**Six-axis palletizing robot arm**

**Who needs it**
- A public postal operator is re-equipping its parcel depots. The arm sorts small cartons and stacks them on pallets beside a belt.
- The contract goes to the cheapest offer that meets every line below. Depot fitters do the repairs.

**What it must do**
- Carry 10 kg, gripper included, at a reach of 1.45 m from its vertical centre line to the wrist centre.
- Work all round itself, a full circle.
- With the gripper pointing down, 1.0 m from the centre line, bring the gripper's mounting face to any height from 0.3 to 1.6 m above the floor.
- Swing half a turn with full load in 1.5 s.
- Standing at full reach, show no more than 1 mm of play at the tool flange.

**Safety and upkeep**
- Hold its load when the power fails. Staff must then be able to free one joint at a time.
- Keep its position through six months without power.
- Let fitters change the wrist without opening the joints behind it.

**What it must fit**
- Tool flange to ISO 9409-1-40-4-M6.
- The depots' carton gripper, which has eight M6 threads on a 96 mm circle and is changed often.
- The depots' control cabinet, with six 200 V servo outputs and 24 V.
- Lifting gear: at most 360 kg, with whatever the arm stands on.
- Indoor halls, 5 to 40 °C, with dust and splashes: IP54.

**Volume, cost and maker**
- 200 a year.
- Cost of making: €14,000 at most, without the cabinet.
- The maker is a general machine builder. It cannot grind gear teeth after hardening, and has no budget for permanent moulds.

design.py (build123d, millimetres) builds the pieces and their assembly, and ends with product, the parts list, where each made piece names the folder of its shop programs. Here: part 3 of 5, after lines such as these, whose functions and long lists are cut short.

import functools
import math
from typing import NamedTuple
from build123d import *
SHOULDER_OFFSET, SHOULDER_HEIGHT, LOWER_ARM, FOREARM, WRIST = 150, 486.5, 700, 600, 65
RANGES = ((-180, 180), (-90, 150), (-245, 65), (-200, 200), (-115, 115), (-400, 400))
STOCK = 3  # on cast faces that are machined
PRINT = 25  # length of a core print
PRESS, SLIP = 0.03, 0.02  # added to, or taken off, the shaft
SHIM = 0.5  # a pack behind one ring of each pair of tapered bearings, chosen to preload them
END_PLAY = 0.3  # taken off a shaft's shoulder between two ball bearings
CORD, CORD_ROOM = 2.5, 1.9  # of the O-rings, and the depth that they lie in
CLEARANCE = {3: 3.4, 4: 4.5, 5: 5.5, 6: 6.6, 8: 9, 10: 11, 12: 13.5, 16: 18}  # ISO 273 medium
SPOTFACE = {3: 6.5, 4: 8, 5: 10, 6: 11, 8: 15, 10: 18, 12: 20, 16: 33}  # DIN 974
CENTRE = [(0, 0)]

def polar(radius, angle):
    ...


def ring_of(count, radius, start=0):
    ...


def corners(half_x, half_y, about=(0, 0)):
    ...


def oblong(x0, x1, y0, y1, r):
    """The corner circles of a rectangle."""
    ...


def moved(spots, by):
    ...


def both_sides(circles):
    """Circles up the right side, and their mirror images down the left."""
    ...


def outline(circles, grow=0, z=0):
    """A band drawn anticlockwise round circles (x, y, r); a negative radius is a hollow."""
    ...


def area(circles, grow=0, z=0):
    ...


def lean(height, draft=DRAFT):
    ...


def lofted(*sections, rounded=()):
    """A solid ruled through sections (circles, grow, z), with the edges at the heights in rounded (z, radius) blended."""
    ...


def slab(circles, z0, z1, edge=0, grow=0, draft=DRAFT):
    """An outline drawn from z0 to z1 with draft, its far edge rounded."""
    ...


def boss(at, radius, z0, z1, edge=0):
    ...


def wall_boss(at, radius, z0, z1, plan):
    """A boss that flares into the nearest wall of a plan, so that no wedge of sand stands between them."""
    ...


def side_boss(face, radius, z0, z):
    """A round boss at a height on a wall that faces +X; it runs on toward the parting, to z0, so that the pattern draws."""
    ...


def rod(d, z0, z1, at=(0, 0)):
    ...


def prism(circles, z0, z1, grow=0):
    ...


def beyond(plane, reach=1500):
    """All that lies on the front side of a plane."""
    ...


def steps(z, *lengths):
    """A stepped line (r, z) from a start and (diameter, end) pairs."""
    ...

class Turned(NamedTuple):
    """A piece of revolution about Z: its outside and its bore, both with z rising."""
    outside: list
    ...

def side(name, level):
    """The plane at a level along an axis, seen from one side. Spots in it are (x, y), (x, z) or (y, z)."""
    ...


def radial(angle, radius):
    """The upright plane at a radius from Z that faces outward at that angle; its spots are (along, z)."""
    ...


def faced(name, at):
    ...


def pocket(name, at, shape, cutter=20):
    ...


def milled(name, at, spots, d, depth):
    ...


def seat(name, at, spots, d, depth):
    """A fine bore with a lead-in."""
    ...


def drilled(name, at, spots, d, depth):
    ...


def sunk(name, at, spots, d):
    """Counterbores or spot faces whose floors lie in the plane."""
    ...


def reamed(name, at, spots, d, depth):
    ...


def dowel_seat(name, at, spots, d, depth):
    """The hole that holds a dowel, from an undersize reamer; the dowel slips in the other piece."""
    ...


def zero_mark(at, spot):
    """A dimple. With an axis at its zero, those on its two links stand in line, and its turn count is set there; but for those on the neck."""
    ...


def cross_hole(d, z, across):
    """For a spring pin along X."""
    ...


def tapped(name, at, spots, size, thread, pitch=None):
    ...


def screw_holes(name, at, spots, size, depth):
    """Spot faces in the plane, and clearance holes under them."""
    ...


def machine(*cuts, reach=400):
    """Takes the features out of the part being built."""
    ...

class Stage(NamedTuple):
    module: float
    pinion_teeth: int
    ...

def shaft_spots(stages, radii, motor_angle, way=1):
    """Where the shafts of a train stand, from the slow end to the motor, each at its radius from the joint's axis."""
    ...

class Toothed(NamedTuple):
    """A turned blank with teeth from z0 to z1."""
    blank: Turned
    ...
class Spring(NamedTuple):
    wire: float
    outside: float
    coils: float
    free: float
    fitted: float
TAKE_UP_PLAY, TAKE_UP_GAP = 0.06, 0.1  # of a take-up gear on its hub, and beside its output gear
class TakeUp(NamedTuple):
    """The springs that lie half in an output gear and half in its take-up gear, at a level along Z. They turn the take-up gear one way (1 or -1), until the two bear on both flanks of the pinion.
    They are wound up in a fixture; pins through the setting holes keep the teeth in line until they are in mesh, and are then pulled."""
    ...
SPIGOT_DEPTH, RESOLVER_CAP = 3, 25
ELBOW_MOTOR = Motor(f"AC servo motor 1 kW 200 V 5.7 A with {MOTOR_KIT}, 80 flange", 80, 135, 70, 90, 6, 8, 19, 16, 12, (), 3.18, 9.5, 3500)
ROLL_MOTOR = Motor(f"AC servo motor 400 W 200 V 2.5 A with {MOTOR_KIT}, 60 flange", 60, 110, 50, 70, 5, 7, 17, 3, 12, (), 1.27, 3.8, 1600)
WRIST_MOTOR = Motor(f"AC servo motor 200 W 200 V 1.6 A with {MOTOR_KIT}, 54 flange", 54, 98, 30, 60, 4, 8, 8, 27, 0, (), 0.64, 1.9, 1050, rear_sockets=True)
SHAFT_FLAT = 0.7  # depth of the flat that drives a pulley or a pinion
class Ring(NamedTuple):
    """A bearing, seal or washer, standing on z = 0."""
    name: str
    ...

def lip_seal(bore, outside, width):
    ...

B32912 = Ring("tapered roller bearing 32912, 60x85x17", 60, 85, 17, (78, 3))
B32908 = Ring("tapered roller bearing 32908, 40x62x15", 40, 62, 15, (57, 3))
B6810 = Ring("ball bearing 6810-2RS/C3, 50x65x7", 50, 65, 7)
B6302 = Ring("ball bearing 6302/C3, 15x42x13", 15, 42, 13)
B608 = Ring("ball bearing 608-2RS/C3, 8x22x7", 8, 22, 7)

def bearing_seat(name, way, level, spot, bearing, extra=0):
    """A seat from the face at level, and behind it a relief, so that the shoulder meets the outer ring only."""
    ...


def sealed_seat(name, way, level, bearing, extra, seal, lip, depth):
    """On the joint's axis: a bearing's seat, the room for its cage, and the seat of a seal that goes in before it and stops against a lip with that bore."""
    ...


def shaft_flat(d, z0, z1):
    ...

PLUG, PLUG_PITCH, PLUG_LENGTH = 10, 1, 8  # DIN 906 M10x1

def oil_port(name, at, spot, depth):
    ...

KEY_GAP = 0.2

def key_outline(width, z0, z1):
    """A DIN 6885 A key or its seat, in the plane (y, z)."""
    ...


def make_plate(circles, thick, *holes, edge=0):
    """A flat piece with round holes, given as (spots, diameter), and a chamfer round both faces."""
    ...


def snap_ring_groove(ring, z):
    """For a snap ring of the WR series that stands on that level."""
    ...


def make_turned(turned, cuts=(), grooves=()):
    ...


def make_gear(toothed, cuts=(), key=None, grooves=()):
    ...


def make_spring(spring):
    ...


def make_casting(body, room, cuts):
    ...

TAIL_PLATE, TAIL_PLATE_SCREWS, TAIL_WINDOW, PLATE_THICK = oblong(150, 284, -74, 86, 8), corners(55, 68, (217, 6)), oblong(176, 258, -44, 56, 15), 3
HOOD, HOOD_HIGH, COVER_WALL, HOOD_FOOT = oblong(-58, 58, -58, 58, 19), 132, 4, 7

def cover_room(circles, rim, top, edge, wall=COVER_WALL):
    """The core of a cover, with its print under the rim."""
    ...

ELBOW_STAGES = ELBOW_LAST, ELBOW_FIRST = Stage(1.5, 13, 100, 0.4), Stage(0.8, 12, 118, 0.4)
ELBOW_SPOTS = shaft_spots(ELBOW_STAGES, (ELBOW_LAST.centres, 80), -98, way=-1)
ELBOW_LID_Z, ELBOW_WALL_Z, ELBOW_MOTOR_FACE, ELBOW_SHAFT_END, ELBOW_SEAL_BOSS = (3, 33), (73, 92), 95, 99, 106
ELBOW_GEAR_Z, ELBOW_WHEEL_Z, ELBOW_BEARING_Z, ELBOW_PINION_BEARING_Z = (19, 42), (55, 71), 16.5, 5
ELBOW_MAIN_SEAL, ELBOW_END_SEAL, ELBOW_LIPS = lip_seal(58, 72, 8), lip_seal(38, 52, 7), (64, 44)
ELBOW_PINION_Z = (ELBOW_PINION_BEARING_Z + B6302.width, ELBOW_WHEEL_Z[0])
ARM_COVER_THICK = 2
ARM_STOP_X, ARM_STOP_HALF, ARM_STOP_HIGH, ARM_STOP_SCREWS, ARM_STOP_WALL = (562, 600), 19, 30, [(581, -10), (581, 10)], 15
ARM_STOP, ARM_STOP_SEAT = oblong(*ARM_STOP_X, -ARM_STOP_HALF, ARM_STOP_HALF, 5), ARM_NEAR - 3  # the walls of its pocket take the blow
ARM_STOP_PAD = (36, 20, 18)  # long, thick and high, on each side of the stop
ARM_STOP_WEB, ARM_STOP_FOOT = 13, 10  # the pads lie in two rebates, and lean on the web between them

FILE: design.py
ARM_STOP_REBATES = [oblong(ARM_STOP_X[0] - 10, ARM_STOP_X[1] + 10, *sorted((way * ARM_STOP_WEB / 2, way * (ARM_STOP_HALF + 10))), 8) for way in (1, -1)]
ARM_STOP_CUTS = [*(pocket("rebate", side("+Z", ARM_STOP_FOOT), area(plan), 12) for plan in ARM_STOP_REBATES), tapped("screws", side("-Z", 0), ARM_STOP_SCREWS, 6, 12)]


def make_arm_stop():
    with BuildPart() as part:
        extrude(area(ARM_STOP), ARM_STOP_HIGH, dir=(0, 0, 1))
        machine(*ARM_STOP_CUTS)
    return part.part


# ================================================================== Gear set and collar of axis 4
# z runs along the forearm from the top of the elbow; -Y points to the elbow cover.
ROLL_STAGES = ROLL_LAST, ROLL_FIRST = Stage(1, 10, 90, 0.4), Stage(0.8, 12, 76, 0.4)
ROLL_MOTOR_ANGLE = -42
ROLL_SPOTS = shaft_spots(ROLL_STAGES, (ROLL_LAST.centres, 48), ROLL_MOTOR_ANGLE)
ELBOW_TOP, ELBOW_MIDDLE = 97, 115  # where axis 4 leaves the elbow
COLLAR_RADIUS, ROLL_PLATE_THICK, COLLAR_SHOULDER, COLLAR_CONE, COLLAR_TOP = 89, 12, 59, (63, 90), (60, 157)
COLLAR_CEILING, ROLL_WHEEL_Z, ROLL_GEAR_Z, ROLL_GEAR_HUB, ROLL_BEARING_Z = 47, (14, 25), (28, 42), (52, 52), (64, 130)
# The spindle runs in two tapered bearings, back to back and packed with grease. The nut draws them to 1.5 kN of preload, set by their drag, and is then locked
ROLL_NUT, ROLL_NUT_PITCH = Ring("self-locking slotted nut KMK 8, M40x1.5", 40, 58, 11), 1.5
THREAD_RELIEF = (37.7, ROLL_BEARING_Z[0] - 2, ROLL_BEARING_Z[0] + 1)
ROLL_SEAL, TUBE_SEAL, ROLL_SEAL_Z, TUBE_SEAL_Z = lip_seal(70, 95, 8), lip_seal(28, 38, 7), 148.5, 5
COLLAR_SCREWS, COLLAR_SCREW_SEAT = [polar(79, a) for a in (-108, -168, 132, 72, 12)], 52
COLLAR_DOWELS, ROLL_PLATE_SCREWS = [polar(78, 102), polar(78, -150)], [polar(70, 42), polar(70, 162)]
PAD_FACE, PAD_THICK, PAD, PAD_SCREWS = -57, 15, oblong(-26, 26, 93, 147, 3), corners(17, 20, (0, 120))
COLLAR_PLUG_ANGLE, COLLAR_PLUG_Z = -126, 36
COLLAR_PLUG = (radial(COLLAR_PLUG_ANGLE, COLLAR_RADIUS + 2), (0, COLLAR_PLUG_Z))
SPINDLE_FLANGE, SPINDLE_BORE, ROLL_GEAR_BORE, ROLL_KEY, ROLL_KEY_DEPTH = (118, 159, 179), 22, 36, (8, 7, 30.5, 50.5), 4.5
TUBE_END, TUBE, TUBE_SPIGOTS, TUBE_SCREWS = 253, (100, 44), (56, 64, 4), [polar(41, a) for a in (0, 45, 135, 180, 225, 315)]
TUBE_SCREW_SEAT, TUBE_DOWEL = TUBE_END - 7, [polar(41, 22.5)]
# Four slanting screws hold the wrist on the tube. They are reached from the fork's cheeks, so that the wrist goes on last and comes off alone
WRIST_SCREW_RADIUS, WRIST_SCREW_SLANT, WRIST_SCREW_GRIP, WRIST_SCREWS = 38, 30, 24, [(-8, 0), (8, 0)]
WRIST_SCREW_RECESS = oblong(-14, 14, -6, 16, 6)
WRIST_SPOTFACE, WRIST_SPOTFACE_DEPTH = 8, 2.5  # in the tube's end, square to each screw, for its drill to start on


def wrist_screw_planes(end, along):
    """Across each pair of them where it passes a joint face at z = end, or further along toward the heads."""
    return [Plane((0, way * WRIST_SCREW_RADIUS, end), x_dir=(way, 0, 0), z_dir=(0, *polar(1, 90 - way * WRIST_SCREW_SLANT))).offset(along) for way in (1, -1)]


ROLL_MOTOR_PLACE = Pos(*ROLL_SPOTS[1]) * Rot(0, 0, ROLL_MOTOR_ANGLE)
ROLL_MOTOR_BOLTS = [tuple((ROLL_MOTOR_PLACE * Pos(*spot)).position)[:2] for spot in ROLL_MOTOR.bolts()]

ROLL_PINION_BEARING_Z, ROLL_WHEEL_BORE = (ROLL_PLATE_THICK - B608.width, COLLAR_CEILING), 8.2
ROLL_PINION = Toothed(Turned(steps(ROLL_PINION_BEARING_Z[0], (B608.journal, ROLL_PLATE_THICK), (ROLL_WHEEL_BORE - SLIP, ROLL_WHEEL_Z[1]), (ROLL_LAST.pinion.tip, COLLAR_CEILING - END_PLAY), (B608.journal, COLLAR_CEILING + B608.width)), chamfer=0.3),
                      ROLL_LAST.pinion, ROLL_WHEEL_Z[1], COLLAR_CEILING)
ROLL_WHEEL = Toothed(Turned(steps(ROLL_PLATE_THICK, (12, ROLL_WHEEL_Z[0]), (ROLL_FIRST.wheel.tip, ROLL_WHEEL_Z[1])), steps(ROLL_PLATE_THICK, (ROLL_WHEEL_BORE, ROLL_WHEEL_Z[1])), 0.3), ROLL_FIRST.wheel, *ROLL_WHEEL_Z)
ROLL_TAKE_UP = TakeUp(ROLL_LAST, Spring(1, 5, 8, 16.5, 13), count=6, radius=35, level=ROLL_GEAR_Z[1], corner=2.5)
ROLL_TAKE_UP_Z, ROLL_SETTING_HOLES, ROLL_SNAP_RING = (ROLL_GEAR_Z[1] + TAKE_UP_GAP, 46), (36, 3), Ring("snap ring for shafts WR 52, 52x1.5", 50.5, 55.1, 1.5)
ROLL_GEAR_RECESS, ROLL_GEAR_SEAT = 54, 29  # where the spindle's circlip lies
ROLL_GEAR = Toothed(Turned(steps(ROLL_GEAR_Z[0], (ROLL_LAST.wheel.tip, ROLL_GEAR_Z[1]), (ROLL_GEAR_HUB[0] - TAKE_UP_PLAY, ROLL_GEAR_HUB[1])),
                           steps(ROLL_GEAR_Z[0], (ROLL_GEAR_RECESS, ROLL_GEAR_SEAT), (ROLL_GEAR_BORE, ROLL_GEAR_HUB[1]))), ROLL_LAST.wheel, *ROLL_GEAR_Z)
ROLL_GEAR_GROOVE = snap_ring_groove(ROLL_SNAP_RING, ROLL_TAKE_UP_Z[1])
ROLL_GEAR_POCKETS = [*ROLL_TAKE_UP.pockets("+Z"), ROLL_TAKE_UP.setting_holes(side("+Z", ROLL_GEAR_Z[1]), *ROLL_SETTING_HOLES, ROLL_GEAR_Z[1] - ROLL_GEAR_Z[0] + 1)]
ROLL_TAKE_UP_GEAR = Toothed(Turned(steps(ROLL_TAKE_UP_Z[0], (ROLL_LAST.wheel.tip, ROLL_TAKE_UP_Z[1])), steps(ROLL_TAKE_UP_Z[0], (ROLL_GEAR_HUB[0], ROLL_TAKE_UP_Z[1])), 0.3), ROLL_LAST.wheel, *ROLL_TAKE_UP_Z)
ROLL_TAKE_UP_GEAR_CUTS = [*ROLL_TAKE_UP.pockets("-Z", loose=True), ROLL_TAKE_UP.setting_holes(side("-Z", ROLL_GEAR_Z[1]), *ROLL_SETTING_HOLES, ROLL_TAKE_UP_Z[1] - ROLL_GEAR_Z[1] + 1)]
ROLL_KEYWAY = (ROLL_KEY[0], ROLL_GEAR_BORE / 2 - ROLL_KEY_DEPTH + ROLL_KEY[1] + KEY_GAP)
CIRCLIP = Ring("circlip DIN 471 36x1.75", 34, 42, 1.75)
CIRCLIP_GROOVE = (CIRCLIP.bore, ROLL_GEAR_SEAT - CIRCLIP.width - 0.1, ROLL_GEAR_SEAT)
SPINDLE = Turned(
    steps(3, (TUBE_SEAL.bore, ROLL_WHEEL_Z[1]), (ROLL_GEAR_BORE + PRESS, ROLL_GEAR_HUB[1]), (ROLL_NUT.bore, THREAD_RELIEF[1]))
    + steps(THREAD_RELIEF[2], (B32908.journal, ROLL_BEARING_Z[0] + B32908.width + 2), (46, ROLL_BEARING_Z[1] - 1), (B32912.journal, ROLL_BEARING_Z[1] + B32912.width),
            (67, ROLL_BEARING_Z[1] + B32912.width + 1), (ROLL_SEAL.bore, SPINDLE_FLANGE[1]), (SPINDLE_FLANGE[0], SPINDLE_FLANGE[2] - 5)) + [(SPINDLE_FLANGE[0] / 2 - 5, SPINDLE_FLANGE[2])],
    steps(3, (SPINDLE_BORE, 90), (30, SPINDLE_FLANGE[2] - TUBE_SPIGOTS[2]), (TUBE_SPIGOTS[0], SPINDLE_FLANGE[2])), 0.8)
SPINDLE_CUTS = [tapped("tube screws", side("+Z", SPINDLE_FLANGE[2]), TUBE_SCREWS, 6, 15), reamed("dowel", side("+Z", SPINDLE_FLANGE[2]), TUBE_DOWEL, 6, 7),
                zero_mark(radial(90, SPINDLE_FLANGE[0] / 2), (0, SPINDLE_FLANGE[1] + 5)),
                pocket("keyseat", side("+X", ROLL_GEAR_BORE / 2 - ROLL_KEY_DEPTH), area(key_outline(ROLL_KEY[0], *ROLL_KEY[2:])), 6)]
FOREARM_TUBE = Turned(
    steps(SPINDLE_FLANGE[2] - 3.5, (TUBE_SPIGOTS[0] - SLIP, SPINDLE_FLANGE[2]), (TUBE[0] + 7, SPINDLE_FLANGE[2] + 1.5)) + [(TUBE[0] / 2 + 1, SPINDLE_FLANGE[2] + 4)]
    + steps(SPINDLE_FLANGE[2] + 9, (TUBE[0], TUBE_END), (TUBE_SPIGOTS[1] - 3 * SLIP, TUBE_END + 3.5)),
    steps(SPINDLE_FLANGE[2] - 3.5, (TUBE[1], TUBE_END + 3.5)))
FOREARM_TUBE_CUTS = [*screw_holes("screws", side("+Z", TUBE_SCREW_SEAT), TUBE_SCREWS, 6, TUBE_SCREW_SEAT - SPINDLE_FLANGE[2] + 1),
                     *(dowel_seat("dowel", side(way, z), TUBE_DOWEL, 6, 6) for way, z in (("+Z", TUBE_END), ("-Z", SPINDLE_FLANGE[2]))),
                     *(cut for plane in wrist_screw_planes(TUBE_END, -WRIST_SPOTFACE_DEPTH) for cut in (
                         milled("spot face", (plane, 1), WRIST_SCREWS, WRIST_SPOTFACE, 0), tapped("wrist screws", (plane, 1), WRIST_SCREWS, 6, 15.5)))]


def make_roll_pinion():
    return make_gear(ROLL_PINION)


def make_roll_wheel():
    return make_gear(ROLL_WHEEL)


def make_roll_gear():
    return make_gear(ROLL_GEAR, ROLL_GEAR_POCKETS, ROLL_KEYWAY, [ROLL_GEAR_GROOVE])


def make_roll_take_up_gear():
    return make_gear(ROLL_TAKE_UP_GEAR, ROLL_TAKE_UP_GEAR_CUTS)


def make_roll_take_up_spring():
    return make_spring(ROLL_TAKE_UP.spring)


def make_spindle():
    return make_turned(SPINDLE, SPINDLE_CUTS, [CIRCLIP_GROOVE, THREAD_RELIEF])


def make_roll_nut():
    """z = 0 is the face that bears on the cone."""
    with BuildPart() as part:
        revolve(Turned(steps(0, (46, 1), (ROLL_NUT.outside, ROLL_NUT.width)), steps(0, (ROLL_NUT.bore, ROLL_NUT.width))).sketch(), Axis.Z)
        with BuildSketch():
            with PolarLocations(ROLL_NUT.outside / 2, 4):
                Rectangle(5, 6)
        extrude(amount=ROLL_NUT.width, mode=Mode.SUBTRACT)
    return part.part


def make_circlip():
    lugs = [polar(CIRCLIP.outside / 2 - 1, way * 12) for way in (1, -1)]
    with BuildPart() as part:
        with BuildSketch():
            Circle(CIRCLIP.outside / 2)
            with Locations(*lugs):
                Circle(2.7)
                Circle(1.25, mode=Mode.SUBTRACT)
            Circle(CIRCLIP.bore / 2, mode=Mode.SUBTRACT)
            Rectangle(CIRCLIP.outside, 3, align=(Align.MIN, Align.CENTER), mode=Mode.SUBTRACT)
        extrude(amount=CIRCLIP.width)
    return part.part


def make_snap_ring(ring):
    with BuildPart() as part:
        with BuildSketch():
            Circle(ring.outside / 2)
            Circle(ring.bore / 2, mode=Mode.SUBTRACT)
            Rectangle(ring.outside, 3, align=(Align.MIN, Align.CENTER), mode=Mode.SUBTRACT)
        extrude(amount=ring.width)
    return part.part


def make_forearm_tube():
    return make_turned(FOREARM_TUBE, FOREARM_TUBE_CUTS)


ROLL_PLATE = Turned(steps(0, (2 * COLLAR_RADIUS, ROLL_PLATE_THICK)), steps(0, (TUBE_SEAL.bore + 3, TUBE_SEAL_Z), (TUBE_SEAL.outside, ROLL_PLATE_THICK)))
ROLL_PLATE_CUTS = [
    *bearing_seat("pinion bearing", "+Z", ROLL_PLATE_THICK, ROLL_SPOTS[0], B608),
    drilled("collar screws", side("+Z", ROLL_PLATE_THICK), COLLAR_SCREWS, CLEARANCE[6], ROLL_PLATE_THICK + 1),
    reamed("dowels", side("+Z", ROLL_PLATE_THICK), COLLAR_DOWELS, 6, ROLL_PLATE_THICK + 1),
    seat("motor spigot", side("-Z", 0), [ROLL_SPOTS[1]], ROLL_MOTOR.spigot, SPIGOT_DEPTH + 0.5),
    drilled("pinion way", side("-Z", 0), [ROLL_SPOTS[1]], 16, ROLL_PLATE_THICK + 1),
    tapped("motor screws", side("-Z", 0), ROLL_MOTOR_BOLTS, ROLL_MOTOR.screw, ROLL_PLATE_THICK + 2),
    *screw_holes("plate screws", side("-Z", 6), ROLL_PLATE_SCREWS, 5, 7)]


def make_roll_plate():
    return make_turned(ROLL_PLATE, ROLL_PLATE_CUTS)


COLLAR_CHAMBER = [(0, 0, 49), (*ROLL_SPOTS[0], 33.5), (*ROLL_SPOTS[1], 16)]
COLLAR_CUTS = [
    faced("joint face", side("-Z", ROLL_PLATE_THICK)),
    pocket("ceiling", side("-Z", COLLAR_CEILING), area([(0, 0, 39), (*ROLL_SPOTS[0], 15)])),
    milled("room for the nut and its socket", side("-Z", ROLL_BEARING_Z[0]), CENTRE, 68, 0),
    *bearing_seat("lower bearing", "-Z", ROLL_BEARING_Z[0], (0, 0), B32908.in_aluminium),
    *bearing_seat("pinion bearing", "-Z", COLLAR_CEILING, ROLL_SPOTS[0], B608),
    dowel_seat("dowels", side("-Z", ROLL_PLATE_THICK), COLLAR_DOWELS, 6, 9),
    tapped("plate screws", side("-Z", ROLL_PLATE_THICK), ROLL_PLATE_SCREWS, 5, 12),
    faced("top", side("+Z", COLLAR_TOP[1])),
    seat("seal", side("+Z", COLLAR_TOP[1]), CENTRE, ROLL_SEAL.outside, COLLAR_TOP[1] - ROLL_SEAL_Z),
    *bearing_seat("upper bearing", "+Z", ROLL_SEAL_Z, (0, 0), B32912.in_aluminium, ROLL_SEAL_Z - ROLL_BEARING_Z[1] - B32912.width),
    sunk("screw scallops", side("+Z", COLLAR_SCREW_SEAT), COLLAR_SCREWS, 16),
    drilled("screws", side("+Z", COLLAR_SCREW_SEAT), COLLAR_SCREWS, CLEARANCE[6], COLLAR_SCREW_SEAT - ROLL_PLATE_THICK + 1),
    pocket("pad face", side("-Y", PAD_FACE), area(oblong(-42, 42, 92, 148, 6)), 10),
    tapped("pad screws", side("-Y", PAD_FACE), PAD_SCREWS, 4, 7),
    zero_mark(radial(90, COLLAR_TOP[0] + 0.4), (0, COLLAR_TOP[1] - 5)),
    *oil_port("grease plug", *COLLAR_PLUG, 46)]


def collar_body():
    with BuildPart() as part:
        with BuildSketch(Plane.XZ) as section:
            Polygon((0, ROLL_PLATE_THICK - STOCK), (COLLAR_RADIUS, ROLL_PLATE_THICK - STOCK), (COLLAR_RADIUS - 1, COLLAR_SHOULDER), (COLLAR_RADIUS - 11, COLLAR_SHOULDER + 6), COLLAR_CONE,
                    (COLLAR_TOP[0], COLLAR_TOP[1] + STOCK), (0, COLLAR_TOP[1] + STOCK), align=None)
            fillet(section.vertices().filter_by_position(Axis.Y, COLLAR_SHOULDER, COLLAR_CONE[1]), 6)
        revolve(axis=Axis.Z)
        add(Rot(0, 0, COLLAR_PLUG_ANGLE) * side_boss(COLLAR_RADIUS + 4, 12, ROLL_PLATE_THICK - STOCK, COLLAR_PLUG_Z))
    return part.part


def collar_room():
    with BuildPart() as part:
        add(lofted((COLLAR_CHAMBER, -0.5, ROLL_PLATE_THICK - STOCK - PRINT), (COLLAR_CHAMBER, 0.4, ROLL_PLATE_THICK - STOCK), (COLLAR_CHAMBER, 0, COLLAR_CEILING), rounded=[(COLLAR_CEILING, 1.5)]))
        add(slab([(0, 0, 38), (*ROLL_SPOTS[0], 14)], COLLAR_CEILING + 1, COLLAR_CEILING - 2), mode=Mode.SUBTRACT)
        with BuildSketch(Plane.XZ):
            Polygon((0, 40), (27, 40), (27, 85), (46, 98), (46, 115), (37, 123), (37, COLLAR_TOP[1] + STOCK), (36, COLLAR_TOP[1] + STOCK + PRINT), (0, COLLAR_TOP[1] + STOCK + PRINT), align=None)
        revolve(axis=Axis.Z)
    return part.part


def make_collar():
    return make_casting(collar_body(), collar_room(), COLLAR_CUTS)


PAD_CUTS = screw_holes("screws", side("+Z", PAD_THICK - 4.5), PAD_SCREWS, 4, PAD_THICK - 3)


def make_mounting_pad():
    with BuildPart() as part:
        extrude(area(PAD), PAD_THICK, dir=(0, 0, 1))
        machine(*PAD_CUTS)
    return part.part


# ================================================================== Elbow
# The origin is on axis 3, in the lower arm's face; Y runs along the forearm, Z toward the cover.
def elbow_plan(top):
    return both_sides([(40, -88, 50), (92, -90, 16), (92, top - 16, 16)])


ELBOW_PARTING, ELBOW_NEAR, ELBOW_SKIRT, ELBOW_WALL = 82, 217, 4.5, 8
ELBOW_JOINT_TILT = 25
ELBOW_JOINT = Plane((0, ELBOW_TOP, 207), x_dir=(1, 0, 0), z_dir=(0, *polar(1, 90 + ELBOW_JOINT_TILT)))
ELBOW_INSIDE = both_sides([(40, -88, 50), (92, -90, 16), (92, ELBOW_TOP - 24, 16)])
ELBOW_CHAMBER = both_sides([(40, -88, 36), (86, -87, 8), (86, 73, 8)])  # it leaves the lid a land of 9, and of 6 beside the wheel
ELBOW_LID_EDGE = -ELBOW_SKIRT - 0.5
ELBOW_LID_SCREWS = [(-94, 82), (94, 82), (-95, 0), (95, 0), (-95, -88), (95, -88), (-50, -122), (8, -125), (-40, 84), (40, 84)]
ELBOW_LID_DOWELS, ELBOW_LID_SCREW_SEAT = [(-95, -45), (95, 40)], ELBOW_LID_Z[0] + 2
ELBOW_COVER_SCREWS = (((-95, 84), (95, 84)), ((-97, -8), (97, -8)), ((-94, -90), (94, -90)), ((0, 89),))
ELBOW_COVER_SEATS = (210, 167, 129, 212)
ELBOW_BEND, ELBOW_BEND_ANGLE = -33, 17  # where the cover's face turns back
BUMP, BUMP_TOP, BUMP_HIGH = oblong(-62, 62, -133, -33, 14), oblong(-46, 46, -128, -47, 12), 256
TOOL_OPENINGS, TOOL_SOCKET_SCREWS = ((28, 68, 23), (28, 40, 19), (28, 16, 19)), [(14, 81), (42, 81), (14, -4), (42, -4)]
DOG_STEP, DOG_END, DOG_REACH, DOG_CORNER, DOG_PAST, ELBOW_PLUG = -19, -42, (100, 127), 3, 4, (-48, 46)  # on the lid
DOG_ROOT, DOG_NECK = both_sides([(62, 75, 16), (18, 129, 8)]), both_sides([(40, 87, 10), (18, 129, 7)])  # an ear that spreads the blow along the lid's rim
DOG_SLANT = 180 - (RANGES[2][1] - RANGES[2][0]) / 2 - DOG_PAST  # the flanks of its tip meet the pads squarely
DOG_TIP = both_sides([(*tuple((Rot(0, 0, -DOG_SLANT) * Pos(-ARM_STOP_WEB / 2 - ARM_STOP_PAD[1] - DOG_CORNER, reach)).position)[:2], DOG_CORNER) for reach in DOG_REACH])
DOG_RIB = ((0, 87, 4), (0, 101, 4))  # it braces the tip's narrow end


def on_elbow(spots):
    """Spots across axis 4, as (x, z) in the elbow."""
    return [(x, ELBOW_MIDDLE - y, *rest) for x, y, *rest in spots]


# Two of the collar's screws stand over the gear chamber, and end blind in bosses; the other three are tapped through into the motor room
BLIND_COLLAR_SCREWS, THROUGH_COLLAR_SCREWS = on_elbow(COLLAR_SCREWS[2:4]), on_elbow(COLLAR_SCREWS[:2] + COLLAR_SCREWS[4:])


def joint_height(y):
    return ELBOW_JOINT.origin.Z - (ELBOW_TOP - y) * math.tan(math.radians(ELBOW_JOINT_TILT))


def roll_motor_way():
    """Round motor 4 and the harness beside it, cut short above the gear chamber's wall."""
    way = [(*tuple((ROLL_MOTOR_PLACE * Pos(x, y)).position)[:2], r) for x, y, r in oblong(-66, 32, -32, 32, 9)]
    face = (area(on_elbow(way)[::-1]) & area(oblong(-99, 99, ELBOW_WALL_Z[1] + 3, 220, 1))).face()
    return face.fillet_2d(9, face.vertices().group_by(Axis.Y)[0])


ELBOW_CUTS = [
    faced("skirt", side("-Z", ELBOW_LID_Z[0])),
    pocket("lid seat", side("-Z", ELBOW_LID_Z[1]), area(elbow_plan(ELBOW_TOP), -ELBOW_SKIRT), 16),
    pocket("inner face", side("-Z", ELBOW_WALL_Z[0]), area([(0, 0, 38), (*ELBOW_SPOTS[0], 30)])),
    milled("room for the wheel", side("-Z", ELBOW_WALL_Z[0]), ELBOW_SPOTS[:1], math.ceil(ELBOW_FIRST.wheel.tip) + 2, 0),
    *sealed_seat("end", "-Z", ELBOW_WALL_Z[0], B32908.in_aluminium, 0, ELBOW_END_SEAL, ELBOW_LIPS[1], ELBOW_SEAL_BOSS + 1 - ELBOW_WALL_Z[0]),
    *bearing_seat("pinion bearing", "-Z", ELBOW_WALL_Z[0], ELBOW_SPOTS[0], B6302.in_aluminium),
    tapped("lid screws", side("-Z", ELBOW_LID_Z[1]), ELBOW_LID_SCREWS, 6, 15),
    dowel_seat("lid dowels", side("-Z", ELBOW_LID_Z[1]), ELBOW_LID_DOWELS, 6, 9),
    pocket("motor face", side("+Z", ELBOW_MOTOR_FACE), area(ELBOW_MOTOR.pad(ELBOW_SPOTS[1], 1))),
    seat("motor spigot", side("+Z", ELBOW_MOTOR_FACE), [ELBOW_SPOTS[1]], ELBOW_MOTOR.spigot, SPIGOT_DEPTH + CORD_ROOM),
    drilled("pinion way", side("+Z", ELBOW_MOTOR_FACE), [ELBOW_SPOTS[1]], 22, 25),
    tapped("motor screws", side("+Z", ELBOW_MOTOR_FACE), ELBOW_MOTOR.bolts(ELBOW_SPOTS[1]), ELBOW_MOTOR.screw, 13.5),
    faced("collar face", side("+Y", ELBOW_TOP)),
    pocket("way for motor 4 and the harness", side("+Y", ELBOW_TOP - 18), roll_motor_way(), 16),
    tapped("blind collar screws", side("+Y", ELBOW_TOP), BLIND_COLLAR_SCREWS, 6, 14.5),
    tapped("collar screws", side("+Y", ELBOW_TOP), THROUGH_COLLAR_SCREWS, 6, 19),
    reamed("collar dowels", side("+Y", ELBOW_TOP), on_elbow(COLLAR_DOWELS), 6, 8),
    faced("cover face", (ELBOW_JOINT, 1)),
    *(cut for spots in ELBOW_COVER_SCREWS for cut in (
        sunk("cover screw faces", side("+Z", round(joint_height(spots[0][1]) - 2.5)), spots, 8),
        tapped("cover screws", side("+Z", round(joint_height(spots[0][1]) - 2.5)), spots, 5, 12)))]


def elbow_body():
    plan, end = elbow_plan(ELBOW_TOP + STOCK + 1), ELBOW_NEAR
    with BuildPart() as part:
        add(lofted((plan, -lean(ELBOW_PARTING, 1), ELBOW_LID_Z[0] - STOCK), (plan, 0, ELBOW_PARTING), (plan, -lean(end - ELBOW_PARTING, 1), end)))
        add(beyond(ELBOW_JOINT.offset(STOCK)), mode=Mode.SUBTRACT)
        with BuildPart(mode=Mode.SUBTRACT):  # the gear chamber
            add(slab(ELBOW_CHAMBER, ELBOW_LID_Z[0] - STOCK, ELBOW_WALL_Z[0] + 4, 3, grow=0.6, draft=1.1))
            add(slab([(0, 0, 37), (*ELBOW_SPOTS[1], 54), (*ELBOW_SPOTS[0], 31)], ELBOW_PARTING, ELBOW_WALL_Z[0] - 1.5), mode=Mode.SUBTRACT)
            add([boss(spot, 9, ELBOW_PARTING, ELBOW_LID_Z[0] - STOCK) for spot in ELBOW_LID_SCREWS[:-2] + ELBOW_LID_DOWELS], mode=Mode.SUBTRACT)
            for (x, y), (collar_x, _) in zip(ELBOW_LID_SCREWS[-2:], BLIND_COLLAR_SCREWS):  # these two bosses also take a screw of the collar each
                add(slab([(x, y, 9), (collar_x, y, 9)], ELBOW_PARTING, ELBOW_LID_Z[0] - STOCK), mode=Mode.SUBTRACT)
        with BuildPart(mode=Mode.SUBTRACT):  # the motor room
            add(slab(ELBOW_INSIDE, end, ELBOW_WALL_Z[1] - 4, 3, grow=1.5 - ELBOW_WALL, draft=1.1))
            add(slab(ELBOW_MOTOR.pad(ELBOW_SPOTS[1], 0.5), ELBOW_PARTING, ELBOW_MOTOR_FACE + 1.5), mode=Mode.SUBTRACT)
            add([boss((0, 0), 35, ELBOW_PARTING, ELBOW_SEAL_BOSS, 2), boss(ELBOW_SPOTS[0], 31, ELBOW_PARTING, ELBOW_WALL_Z[1], 2)], mode=Mode.SUBTRACT)
            add([boss(spot, 10, ELBOW_PARTING, end) for spots in ELBOW_COVER_SCREWS[:3] for spot in spots], mode=Mode.SUBTRACT)
    return part.part


def make_elbow():
    return make_casting(elbow_body(), None, ELBOW_CUTS)


ELBOW_LID_CUTS = [
    faced("joint face", side("+Z", ELBOW_LID_Z[1])),
    pocket("edge", side("+Z", ELBOW_LID_Z[0] - 2), Face(outline(elbow_plan(ELBOW_TOP + 30), 16), [outline(elbow_plan(ELBOW_TOP), ELBOW_LID_EDGE)]), 16),
    *sealed_seat("main", "+Z", ELBOW_LID_Z[1], B32912.in_aluminium, ELBOW_LID_Z[1] - ELBOW_BEARING_Z - B32912.width + SHIM, ELBOW_MAIN_SEAL, ELBOW_LIPS[0], ELBOW_LID_Z[1] - ELBOW_LID_Z[0] + 1),
    milled("pinion boss", side("+Z", ELBOW_PINION_Z[0] - 0.5), ELBOW_SPOTS[:1], 64, 0),
    *bearing_seat("pinion bearing", "+Z", ELBOW_PINION_Z[0] - 0.5, ELBOW_SPOTS[0], B6302.in_aluminium, -0.5),
    reamed("dowels", side("+Z", ELBOW_LID_Z[1]), ELBOW_LID_DOWELS, 6, 9),
    *screw_holes("screws", side("-Z", ELBOW_LID_SCREW_SEAT), ELBOW_LID_SCREWS, 6, ELBOW_LID_Z[1] - ELBOW_LID_SCREW_SEAT + 1),
    *oil_port("oil plug", side("-Z", ELBOW_LID_Z[0] + 0.5), ELBOW_PLUG, 14), zero_mark(side("-Z", ELBOW_LID_Z[0]), (60, 0))]


def elbow_lid_body():
    """The far side of the elbow, with the dog that meets the padded stop on the arm some 4 degrees past each end of the range."""
    outer, inner = ELBOW_LID_Z[0], ELBOW_LID_Z[1] + STOCK
    with BuildPart() as part:
        add(slab(elbow_plan(ELBOW_TOP), outer, inner, grow=ELBOW_LID_EDGE + 2.5))
        add([lofted((DOG_ROOT, 0, outer), (DOG_NECK, 0, DOG_STEP)), lofted(([*DOG_TIP, DOG_RIB[0]], lean(DOG_STEP - DOG_END), DOG_STEP), ([*DOG_TIP, DOG_RIB[1]], 0, DOG_END))])
        fillet(part.faces().filter_by(Axis.Z).sort_by(Axis.Z)[1].inner_wires()[0].edges(), 3)
        add(lofted(([(*ELBOW_SPOTS[0], 28)], 0, outer), ([(*ELBOW_SPOTS[0], 25)], 0, 0)))
        with BuildPart(mode=Mode.SUBTRACT):
            add(slab(both_sides([(45, -88, 22), (62, -68, 22), (0, 0, 80.5)]), inner, outer + 11, 3, draft=2))
            add([boss((0, 0), 52, outer, inner), boss(ELBOW_SPOTS[0], 31, outer, ELBOW_PINION_Z[0] + 2)], mode=Mode.SUBTRACT)
        add(slab([(0, 0, ELBOW_LIPS[0] / 2 - 1.5)], inner, outer, draft=2), mode=Mode.SUBTRACT)
    return part.part


def make_elbow_lid():
    return make_casting(elbow_lid_body(), None, ELBOW_LID_CUTS)


ELBOW_COVER_FOOT = 88  # the level at which the cover's pattern is parted
ELBOW_COVER_CUTS = [
    *(pocket("screw scallop", side("+Z", z), area([(x, y, 8.5), (x + math.copysign(14, x), y, 11)]), 16) for spots, z in zip(ELBOW_COVER_SCREWS[:3], ELBOW_COVER_SEATS) for x, y in spots),
    sunk("screw head", side("+Z", ELBOW_COVER_SEATS[3]), ELBOW_COVER_SCREWS[3], SPOTFACE[5]),
    *(drilled("screws", side("+Z", z), spots, CLEARANCE[5], round(z - joint_height(spots[0][1]) + 3)) for spots, z in zip(ELBOW_COVER_SCREWS, ELBOW_COVER_SEATS)),
    *(drilled("tool opening", side("+Z", ELBOW_NEAR), [(x, y)], d, COVER_WALL + 1) for x, y, d in TOOL_OPENINGS),
    drilled("socket screws", side("+Z", ELBOW_NEAR), TOOL_SOCKET_SCREWS, CLEARANCE[3], COVER_WALL + 1),
    faced("rim", (ELBOW_JOINT, -1))]


def elbow_cover_shell(inset):
    """The cover's outside, or with an inset the room in it."""
    plan, top = elbow_plan(ELBOW_TOP + 2), ELBOW_NEAR - inset
    bend = Plane((0, ELBOW_BEND, top), x_dir=(1, 0, 0), z_dir=(0, *polar(1, 90 + ELBOW_BEND_ANGLE)))
    with BuildPart() as part:
        add(slab(plan, ELBOW_COVER_FOOT, ELBOW_NEAR + 10, grow=-inset - lean(ELBOW_COVER_FOOT - ELBOW_PARTING, 1), draft=1))
        add([beyond(Plane.XY.offset(top)), beyond(bend)], mode=Mode.SUBTRACT)
        fillet([e for e in part.edges() if min(v.Z for v in e.vertices()) > 170], 9 - inset)
        add(lofted((BUMP, -inset, 180), (BUMP, -inset, 184), (BUMP_TOP, -inset, BUMP_HIGH - inset), rounded=[(BUMP_HIGH - inset, 7 - inset)]))
    return part.part


def elbow_cover_body():
    return elbow_cover_shell(0)


def elbow_cover_room():
    with BuildPart() as part:
        add(elbow_cover_shell(COVER_WALL))
        add([wall_boss(spot, 14.5 if spot[0] else 9, ELBOW_NEAR, ELBOW_COVER_FOOT, elbow_plan(ELBOW_TOP + 2)) for spots in ELBOW_COVER_SCREWS for spot in spots], mode=Mode.SUBTRACT)
        add(slab(elbow_plan(ELBOW_TOP + 2), ELBOW_COVER_FOOT, ELBOW_NEAR, grow=12) - beyond(ELBOW_JOINT.offset(-STOCK)))
    return part.part


def make_elbow_cover():
    return make_casting(elbow_cover_body(), elbow_cover_room(), ELBOW_COVER_CUTS)


TOOL_SOCKET_HOLES = tapped("screws", side("+Z", 0), TOOL_SOCKET_SCREWS, 3, 6)
TOOL_SOCKET_DEPTH = 16


def make_tool_sockets():
    """A block of three sockets behind the three openings."""
    with BuildPart() as part:
        extrude(area(oblong(10, 46, -8, 85, 4)), 6, dir=(0, 0, -1))
        add([rod(d + 1, -TOOL_SOCKET_DEPTH, 0, (x, y)) for x, y, d in TOOL_OPENINGS])
        add([rod(d - 4, -10, 0, (x, y)) for x, y, d in TOOL_OPENINGS], mode=Mode.SUBTRACT)
        machine(TOOL_SOCKET_HOLES)
    return part.part


# ================================================================== Wrist
# The origin is the wrist centre; Y runs along the forearm, Z along axis 5 toward the cover with the bump.
FORK_END = TUBE_END + ELBOW_TOP - FOREARM
FORK = both_sides([(28, -226, 12), (49, -172, 20), (49, -112, 20), (0, 0, 47)])
FAR_COVER = both_sides([(45, -187, 12), (49, -172, 20), (49, -112, 20), (0, 0, 47)])
CHEEK, NOTCH_FLOOR, FORK_NECK, FORK_BORE = (42, 56), -104, 54, 60
WRIST_MOTOR_SPOT = (27.5, -147.5)  # of motor 6; motor 5 lies beside it the other way round
MOTOR_WINDOW, LEAD_ROOM = oblong(-56.5, 56.5, -178, -117, 8.5), oblong(-41, 41, -36, 36, 8)
LEAD_NOTCH = oblong(-38, -17, -191, -165, 6.5)  # a motor's sockets lie under the other motor's cover, and its leads pass that cheek here
MOTOR_PLATE, MOTOR_PLATE_SCREWS, BELT_TAKE_UP = oblong(-26, 26, -42, 42, 8), corners(14, 36), 2
WRIST_COVER_HIGH, WRIST_COVER_SEAT = 26, 20
NEAR_COVER_SCREWS = [(0, 39.5), (51, -58), (-51, -58), (62, -138), (-62, -138), (20, -229), (-20, -229)]
FAR_COVER_SCREWS = [(45, -26), (-45, -26), (62, -138), (-62, -138), (-8, -191), (-52, -184)]
WRIST_BUMP, WRIST_BUMP_TOP, WRIST_BUMP_HIGH = oblong(-40, 46, -208, -114, 8), oblong(-27, 35, -192, -130, 7), 56

RATING_PLATE, RATING_PLATE_SCREWS, RATING_FACE = oblong(-178, -144, -46, 46, 3), corners(11, 40, (-161, 0)), -67.5
CHEEK_PLUG, CHEEK_PLUG_FACE = (-70, -49), -63
TILT_HALF, NECK_RADIUS, NECK_END, BEVEL_ROOM, TILT_WALL = 40, 39.5, 50, 32, -25
NECK_MARK = -106  # where the neck and the tool flange have their zero marks
TILT_BODY = both_sides([(39, -46, 9), (32, 0, 14), (18, 26, 14)])
TRUNNION_SPIGOT, TRUNNION_SCREWS, TILT_PLUG = 36, ring_of(4, 20.5, 45), (side("-Y", -54.5), CENTRE)
TILT_SCREWS, TILT_DOWELS = [spot for k, spot in enumerate(ring_of(8, 11.5)) if k % 4], ring_of(2, 11.5)
TILT_REDUCER_SCREWS, FLANGE_REDUCER_SCREWS, FLANGE_SCREWS, FLANGE_DOWEL = ring_of(12, 32, 15), ring_of(10, 28.2), ring_of(4, 8), [(-16, 0)]
TILT_REDUCER_HUB, TILT_REDUCER_BODY, TILT_REDUCER_NOSE, TILT_REDUCER_WAY = (34, 34), (70, 50, 64), (30, 70), 58  # diameters, and heights from the wrist centre
FLANGE_REDUCER_NOSE, FLANGE_REDUCER_BODY, FLANGE_REDUCER_OUTPUT = (25, 20.5), (62, 26.5, 47), (44, 53)
TILT_RATIO, FLANGE_RATIO, WRIST_SHAFT = 80, 50, 8
PULLEY_Z, BELT_Z, PULLEY_TEETH, BELT_PITCH, BELT_THICK = (57, 62.5, 77), (65, 74), 32, 3, 1.4
FAR_BELT_RISE, BELT_TUNNEL = 6, [(*WRIST_MOTOR_SPOT, 26), (0, 0, 26)]  # the far belt runs further out, over the reducer's input bearing
MITRE_TEETH, MITRE_Z = 20, (7, 12, 20)  # module 1: toe, heel and back of the hub from the apex
MITRE_HUB, MITRE_PIN, SET_SCREW = 14, (2, 14, 16), (4, 8)  # the pin's diameter, length and distance from the apex
MITRE_PIN_HOLE = cross_hole(MITRE_PIN[0], MITRE_PIN[2], MITRE_HUB)
TRUNNION_BEARING_Z, DRIVE_BEARING_Z = 47, (36, 50)
TOOL_SCREWS, TOOL_DOWEL, TOOL_PILOT, TOOL_RECESS = ring_of(4, 20, 45), [(20, 0)], 50, (25, 4)  # ISO 9409-1-40-4-M6
TOOL_DOWEL_PRESS = 0.02  # the standard's dowel hole is H7, so the interference is on the dowel's shank
ADAPTER_HUB, ADAPTER_DISC, ADAPTER_HOLES = (60, 90), (112, 103), ring_of(8, 48, 22.5)


def far_side(spots):
    return [(-x, y, *rest) for x, y, *rest in spots[::-1]]


def wrist_screw_seats():
    """The faces under the heads of the wrist's screws, in the fork."""
    return [(Plane(Rot(-90, 0, 0) * plane.location), 1) for plane in wrist_screw_planes(FORK_END, WRIST_SCREW_GRIP)]


FORK_CUTS = [
    faced("near cheek", side("+Z", CHEEK[1])),
    seat("trunnion bearing", side("+Z", CHEEK[1]), CENTRE, B6810.housing, CHEEK[1] - TRUNNION_BEARING_Z),
    milled("trunnion way", side("+Z", CHEEK[1]), CENTRE, 59, CHEEK[1] - CHEEK[0] + 1),
    tapped("near cover screws", side("+Z", CHEEK[1]), NEAR_COVER_SCREWS, 4, 8),
    tapped("motor plate screws", side("+Z", CHEEK[1]), moved(MOTOR_PLATE_SCREWS, WRIST_MOTOR_SPOT), 4, 9),
    faced("far cheek", side("-Z", -CHEEK[1])),
    seat("tilt reducer", side("-Z", -CHEEK[1]), CENTRE, TILT_REDUCER_BODY[0], CHEEK[1] - TILT_REDUCER_BODY[1]),
    milled("reducer way", side("-Z", -CHEEK[1]), CENTRE, TILT_REDUCER_WAY, CHEEK[1] - CHEEK[0] + 1),
    tapped("reducer screws", side("-Z", -TILT_REDUCER_BODY[1]), TILT_REDUCER_SCREWS, 3, 9),
    *(pocket("motor window", side(way, level), area(MOTOR_WINDOW), 16) for way, level in (("+Z", -1), ("-Z", 1))),
    pocket("lead notch", side("+Z", 30), area(LEAD_NOTCH), 12), pocket("lead notch", side("-Z", -30), area(far_side(LEAD_NOTCH)), 12),
    tapped("far cover screws", side("-Z", -CHEEK[1]), far_side(FAR_COVER_SCREWS), 4, 8),
    tapped("motor plate screws", side("-Z", -CHEEK[1]), far_side(moved(MOTOR_PLATE_SCREWS, WRIST_MOTOR_SPOT)), 4, 9),
    faced("flange", side("-Y", FORK_END)),
    seat("tube spigot", side("-Y", FORK_END), CENTRE, TUBE_SPIGOTS[1], TUBE_SPIGOTS[2]),
    milled("cable way", side("-Y", FORK_END), CENTRE, FORK_BORE, 47),
    reamed("dowel", side("-Y", FORK_END), [(x, -y) for x, y in TUBE_DOWEL], 6, 7),
    *(cut for at in wrist_screw_seats() for cut in (pocket("wrist screw recess", at, area(WRIST_SCREW_RECESS), 10), drilled("wrist screws", at, WRIST_SCREWS, CLEARANCE[6], WRIST_SCREW_GRIP + 3))),
    zero_mark(side("+X", 47.5), (0, -49)),
    pocket("rating plate face", side("-X", RATING_FACE), area(RATING_PLATE, 3), 10),
    tapped("rating plate screws", side("-X", RATING_FACE), RATING_PLATE_SCREWS, 3, 6),
    sunk("dress pack face", side("-X", CHEEK_PLUG_FACE), [CHEEK_PLUG], 10), tapped("dress pack screw", side("-X", CHEEK_PLUG_FACE), [CHEEK_PLUG], 5, 8)]


def drafted_end(y):
    """What lies beyond an end at that y, whose two halves lean back from the parting at z = 0."""
    way = math.copysign(1, y)
    return [beyond(Plane((0, y, 0), x_dir=(1, 0, 0), z_dir=(0, way, half * lean(1)))) for half in (1, -1)]


def fork_body():
    half = CHEEK[1] + STOCK
    with BuildPart() as part:
        add(lofted((FORK, -1, -half), (FORK, 0, 0), (FORK, -1, half)))
        add(beyond(Plane((0, -201, -half), x_dir=(1, 0, 0), z_dir=(0, *polar(1, 232)))), mode=Mode.SUBTRACT)
        add(Plane.XZ * lofted(([(0, 0, FORK_NECK)], 0, -FORK_END + 2 * STOCK), ([(0, 0, FORK_NECK)], 0, -FORK_END - 8), ([(0, 0, FORK_NECK + 1.5)], 0, 185)))
        add(drafted_end(FORK_END - STOCK - 0.5), mode=Mode.SUBTRACT)
        add(lofted((MOTOR_WINDOW, -2, -half), (MOTOR_WINDOW, -STOCK - 0.2, 0), (MOTOR_WINDOW, -2, half)), mode=Mode.SUBTRACT)
        add(Pos(0, CHEEK_PLUG[0]) * Rot(0, 0, 180) * side_boss(3 - CHEEK_PLUG_FACE, 7, 1 - CHEEK[0], CHEEK_PLUG[1]))
    return part.part


def fork_room():
    """The cores between the cheeks and under the motors."""
    with BuildPart() as part:
        extrude(Plane.YZ * area(oblong(NOTCH_FLOOR, 80, -CHEEK[0], CHEEK[0], 5)), 95, both=True)
        add(Plane.XZ * prism(LEAD_ROOM, 170, 205))
        add(Plane.XZ * rod(54, 200, STOCK + PRINT - FORK_END))
    return part.part


def make_fork():
    return make_casting(fork_body(), fork_room(), FORK_CUTS)


def wrist_cover_cuts(spots):
    return [faced("rim", side("-Z", 0)), *screw_holes("screws", side("+Z", WRIST_COVER_SEAT), spots, 4, WRIST_COVER_SEAT + 1)]


def wrist_cover_room(plan, spots):
    with BuildPart() as part:
        add(cover_room([(x, y, r - 0.9) for x, y, r in plan], -STOCK, WRIST_COVER_HIGH, 3, 3.5))
        add([wall_boss(spot, 6.5, WRIST_COVER_HIGH, -STOCK, plan) for spot in spots], mode=Mode.SUBTRACT)
    return part.part


NEAR_COVER_CUTS, FAR_COVER_CUTS = wrist_cover_cuts(NEAR_COVER_SCREWS), wrist_cover_cuts(FAR_COVER_SCREWS)


def near_cover_body():
    with BuildPart() as part:
        add(slab(FORK, -STOCK, WRIST_COVER_HIGH, 6, grow=-0.9))
        add(lofted((WRIST_BUMP, 0, WRIST_COVER_HIGH - 2), (WRIST_BUMP_TOP, 0, WRIST_BUMP_HIGH), rounded=[(WRIST_BUMP_HIGH, 4)]))
    return part.part


def near_cover_room():
    with BuildPart() as part:
        add(wrist_cover_room(FORK, NEAR_COVER_SCREWS))
        add(lofted((WRIST_BUMP, -3, WRIST_COVER_HIGH - 5), (WRIST_BUMP_TOP, -3, WRIST_BUMP_HIGH - COVER_WALL), rounded=[(WRIST_BUMP_HIGH - COVER_WALL, 2)]))
    return part.part


def make_near_cover():
    return make_casting(near_cover_body(), near_cover_room(), NEAR_COVER_CUTS)


def far_cover_body():
    with BuildPart() as part:
        add(slab(FAR_COVER, -STOCK, WRIST_COVER_HIGH, 8, grow=-0.9))
        add(lofted((BELT_TUNNEL, 3, WRIST_COVER_HIGH - 2), (BELT_TUNNEL, -1, WRIST_COVER_HIGH + FAR_BELT_RISE + 1), rounded=[(WRIST_COVER_HIGH + FAR_BELT_RISE + 1, 4)]))
    return part.part


def far_cover_room():
    with BuildPart() as part:
        add(wrist_cover_room(FAR_COVER, FAR_COVER_SCREWS))
        add(lofted((BELT_TUNNEL, -0.5, WRIST_COVER_HIGH - 5), (BELT_TUNNEL, -4, WRIST_COVER_HIGH + FAR_BELT_RISE - 2.5), rounded=[(WRIST_COVER_HIGH + FAR_BELT_RISE - 2.5, 2)]))
    return part.part


def make_far_cover():
    return make_casting(far_cover_body(), far_cover_room(), FAR_COVER_CUTS)


def make_rating_plate():
    return make_plate(RATING_PLATE, ARM_COVER_THICK, (RATING_PLATE_SCREWS, CLEARANCE[3]))


def make_motor_plate():
    """It slides in its slots to tension the belt."""
    with BuildPart() as part:
        add(make_plate(MOTOR_PLATE, PLATE_THICK, (CENTRE, WRIST_MOTOR.spigot + 0.3), (WRIST_MOTOR.bolts(), CLEARANCE[4])))
        with BuildSketch():
            with Locations(*MOTOR_PLATE_SCREWS):
                SlotCenterToCenter(BELT_TAKE_UP, CLEARANCE[4], rotation=90)
        extrude(amount=PLATE_THICK, mode=Mode.SUBTRACT)
    return part.part


TILT_BODY_CUTS = [
    faced("trunnion side", side("+Z", TILT_HALF)),
    seat("trunnion spigot", side("+Z", TILT_HALF), CENTRE, B6810.journal + SLIP, TILT_HALF - TRUNNION_SPIGOT),
    milled("bevel room", side("+Z", TILT_HALF), CENTRE, BEVEL_ROOM, TILT_HALF - TILT_WALL),
    tapped("trunnion screws", side("+Z", TRUNNION_SPIGOT), TRUNNION_SCREWS, 4, 10),
    faced("reducer side", side("-Z", -TILT_HALF)),
    seat("reducer hub", side("-Z", -TILT_HALF), CENTRE, TILT_REDUCER_HUB[0], TILT_HALF - TILT_REDUCER_HUB[1]),
    drilled("reducer screws", side("-Z", -TILT_REDUCER_HUB[1]), TILT_SCREWS, CLEARANCE[5], TILT_REDUCER_HUB[1] + TILT_WALL + 1),
    dowel_seat("reducer dowels", side("-Z", -TILT_REDUCER_HUB[1]), TILT_DOWELS, 5, TILT_REDUCER_HUB[1] + TILT_WALL + 1),
    drilled("grease plug", *TILT_PLUG, PLUG - PLUG_PITCH, 42), tapped("grease plug", *TILT_PLUG, PLUG, PLUG_LENGTH + 2, PLUG_PITCH),
    faced("neck", side("+Y", NECK_END)),
    seat("flange reducer", side("+Y", NECK_END), CENTRE, FLANGE_REDUCER_BODY[0], NECK_END - FLANGE_REDUCER_BODY[1]),
    milled("mitre gear way", side("+Y", NECK_END), CENTRE, FLANGE_REDUCER_NOSE[0] + 1, NECK_END - 4),
    tapped("flange reducer screws", side("+Y", FLANGE_REDUCER_BODY[1]), FLANGE_REDUCER_SCREWS, 3, 10.5),
    zero_mark(side("+X", 46), (0, -32)), *(zero_mark((Plane(Rot(-90, 0, 0) * radial(NECK_MARK, NECK_RADIUS)[0].location), 1), (0, z)) for z in (42.5, 47))]


def tilt_body():
    half = TILT_HALF + 2
    with BuildPart() as part:
        add(lofted((TILT_BODY, -1, -half), (TILT_BODY, 0, 0), (TILT_BODY, -1, half), rounded=[(half, 7), (-half, 7)]))
        add(Plane.XZ * rod(2 * NECK_RADIUS, -NECK_END - 2 * STOCK, 0))
        add(drafted_end(NECK_END + STOCK), mode=Mode.SUBTRACT)
    return part.part


def tilt_body_room():
    """One core roughs out the rooms of the mitre gears and the reducer."""
    with BuildPart() as part:
        add(slab([(0, 0, BEVEL_ROOM / 2 - 2.5)], TILT_HALF + 2, TILT_WALL + STOCK))
        add(boss((0, 0), BEVEL_ROOM / 2 - 2.5, TILT_HALF + 2, TILT_HALF + 2 + PRINT))
        add(Plane.XZ * rod(20, -FLANGE_REDUCER_BODY[1] - STOCK, 0))
        add(Plane.XZ * rod(FLANGE_REDUCER_BODY[0] - 5, -NECK_END - STOCK - PRINT, -FLANGE_REDUCER_BODY[1] - 2.5))
    return part.part


def make_tilt_body():
    return make_casting(tilt_body(), tilt_body_room(), TILT_BODY_CUTS)


TRUNNION_END = DRIVE_BEARING_Z[1] + B608.width
TRUNNION = Turned(steps(TRUNNION_SPIGOT, (B6810.journal, TRUNNION_BEARING_Z + B6810.width), (54, TRUNNION_END)),
                  steps(TRUNNION_SPIGOT, (B608.housing, DRIVE_BEARING_Z[0] + B608.width), (17, DRIVE_BEARING_Z[1]), (B608.housing, TRUNNION_END)))
TRUNNION_CUTS = screw_holes("screws", side("+Z", TRUNNION_END - 5), TRUNNION_SCREWS, 4, TRUNNION_END - TRUNNION_SPIGOT - 4)
MITRE_SHIM = Ring(f"shim pack 8x12x{SHIM}", 8.1, 12, SHIM)  # on the drive shaft's shoulder, chosen to give the mitre gears their backlash
DRIVE_SHAFT = Turned(steps(MITRE_Z[0], (WRIST_SHAFT - SLIP, MITRE_Z[2]), (MITRE_SHIM.outside, DRIVE_BEARING_Z[0] - SHIM), (B608.journal, PULLEY_Z[2])), chamfer=0.3)
DRIVE_SHAFT_CUTS = [pocket("flat", side("+X", WRIST_SHAFT / 2 - SHAFT_FLAT), area(oblong(-12, 12, PULLEY_Z[1], PULLEY_Z[2] + 8, 4)), 6),
                    cross_hole(MITRE_PIN[0], MITRE_PIN[2], WRIST_SHAFT)]


def make_trunnion():
    return make_turned(TRUNNION, TRUNNION_CUTS)


def make_drive_shaft():
    return make_turned(DRIVE_SHAFT, DRIVE_SHAFT_CUTS)


TOOL_FLANGE = Turned(steps(FLANGE_REDUCER_OUTPUT[1] - 2, (TOOL_PILOT - SLIP, WRIST)),
                     steps(FLANGE_REDUCER_OUTPUT[1] - 2, (FLANGE_REDUCER_OUTPUT[0], FLANGE_REDUCER_OUTPUT[1]), (5, WRIST - TOOL_RECESS[1]), (TOOL_RECESS[0], WRIST)), 0.3)
FLANGE_SCREW_SEAT = WRIST - TOOL_RECESS[1] - 4.2
TOOL_FLANGE_CUTS = [tapped("tool screws", side("+Z", WRIST), TOOL_SCREWS, 6, 16), reamed("tool dowel", side("+Z", WRIST), TOOL_DOWEL, 6, 7),
                    sunk("screw heads", side("+Z", FLANGE_SCREW_SEAT), FLANGE_SCREWS, 7.5), drilled("screws", side("+Z", FLANGE_SCREW_SEAT), FLANGE_SCREWS, CLEARANCE[4], 5),
                    dowel_seat("reducer dowel", side("+Z", WRIST), FLANGE_DOWEL, 4, WRIST - FLANGE_REDUCER_OUTPUT[1] + 1), zero_mark(radial(NECK_MARK, TOOL_PILOT / 2), (0, WRIST - 8))]
ADAPTER = Turned(steps(WRIST - 3, (TOOL_RECESS[0] - SLIP, WRIST), ADAPTER_HUB, ADAPTER_DISC), steps(WRIST - 3, (18, ADAPTER_HUB[1] + 5), (63, ADAPTER_DISC[1])), 1)
ADAPTER_SCREW_SEAT, ADAPTER_GROOVE = WRIST + 11, (ADAPTER_DISC[0] - 2, ADAPTER_HUB[1] + 4, ADAPTER_HUB[1] + 6)
ADAPTER_CUTS = [*screw_holes("screws", side("+Z", ADAPTER_SCREW_SEAT), TOOL_SCREWS, 6, 12), drilled("gripper screws", side("+Z", ADAPTER_DISC[1]), ADAPTER_HOLES, CLEARANCE[6], 14),
                reamed("dowel", side("-Z", WRIST), TOOL_DOWEL, 6, 7)]


def make_tool_flange():
    return make_turned(TOOL_FLANGE, TOOL_FLANGE_CUTS)


def make_adapter():
    return make_turned(ADAPTER, ADAPTER_CUTS, [ADAPTER_GROOVE])


# The two strain-wave units, each with its crossed roller bearing. z runs from the wrist centre along their axes.
# They are of the flat type: size 20 is 70 x 30 and bears 24 and 51 N m at 80:1, size 17 is 62 x 26.5 and bears 11 and 23 N m at 50:1.
# Each has a nose for the bearing of its input shaft, and its output face drilled to the robot maker's drawing
TILT_OUTPUT_HOLES = tapped("screws", side("-Z", TILT_REDUCER_HUB[1]), TILT_SCREWS, 5, 10)
FLANGE_OUTPUT_HOLES = tapped("screws", side("+Z", FLANGE_REDUCER_OUTPUT[1]), FLANGE_SCREWS, 4, 10)
RUNNING, TILT_CUP, FLANGE_CUP = 0.06, (50, 54, 60), (30, 36)  # where flexspline and wave generator lie inside


def make_tilt_circular_spline():
    body, nose = TILT_REDUCER_BODY, TILT_REDUCER_NOSE
    return make_turned(Turned(steps(TILT_HALF + 1, (TILT_REDUCER_WAY - 1, body[1]), (body[0] - SLIP, body[2]), nose), steps(TILT_HALF + 1, (TILT_CUP[0] + RUNNING, TILT_CUP[2] + 0.1), (WRIST_SHAFT + RUNNING, nose[1]))),
                       [drilled("screws", side("+Z", body[2]), TILT_REDUCER_SCREWS, CLEARANCE[3], body[2] - body[1])])


def make_tilt_flexspline():
    return make_turned(Turned(steps(TILT_REDUCER_HUB[1], (TILT_REDUCER_HUB[0] - SLIP, TILT_HALF + 0.5), TILT_CUP[:2])),
                       [TILT_OUTPUT_HOLES, reamed("dowels", side("-Z", TILT_REDUCER_HUB[1]), TILT_DOWELS, 5, 8)])


def make_tilt_wave_generator():
    with BuildPart() as part:
        revolve(Turned(steps(TILT_CUP[1] + 0.1, TILT_CUP[::2], (WRIST_SHAFT, PULLEY_Z[2] + FAR_BELT_RISE)), chamfer=0.3).sketch(), Axis.Z)
        add(shaft_flat(WRIST_SHAFT, TILT_REDUCER_NOSE[1], PULLEY_Z[2] + FAR_BELT_RISE), mode=Mode.SUBTRACT)
    return part.part


def make_flange_circular_spline():
    nose, body, output = FLANGE_REDUCER_NOSE, FLANGE_REDUCER_BODY, FLANGE_REDUCER_OUTPUT
    return make_turned(Turned(steps(nose[1], (nose[0], body[1]), (body[0] - SLIP, body[2]), (output[0] + 6, NECK_END)), steps(nose[1], (14 + RUNNING, FLANGE_CUP[0] - 0.1), (output[0] + RUNNING, NECK_END))),
                       [drilled("screws", side("+Z", body[2]), FLANGE_REDUCER_SCREWS, CLEARANCE[3], body[2] - body[1])])


def make_flange_flexspline():
    return make_turned(Turned(steps(FLANGE_CUP[1] + 0.1, (FLANGE_REDUCER_OUTPUT[0] - SLIP, FLANGE_REDUCER_OUTPUT[1]))),
                       [FLANGE_OUTPUT_HOLES, reamed("dowel", side("+Z", FLANGE_REDUCER_OUTPUT[1]), FLANGE_DOWEL, 4, 7)])


def make_flange_wave_generator():
    return make_turned(Turned(steps(MITRE_Z[0], (WRIST_SHAFT - SLIP, MITRE_Z[2]), (14, FLANGE_CUP[0]), (FLANGE_REDUCER_OUTPUT[0], FLANGE_CUP[1])), chamfer=0.3), [MITRE_PIN_HOLE])
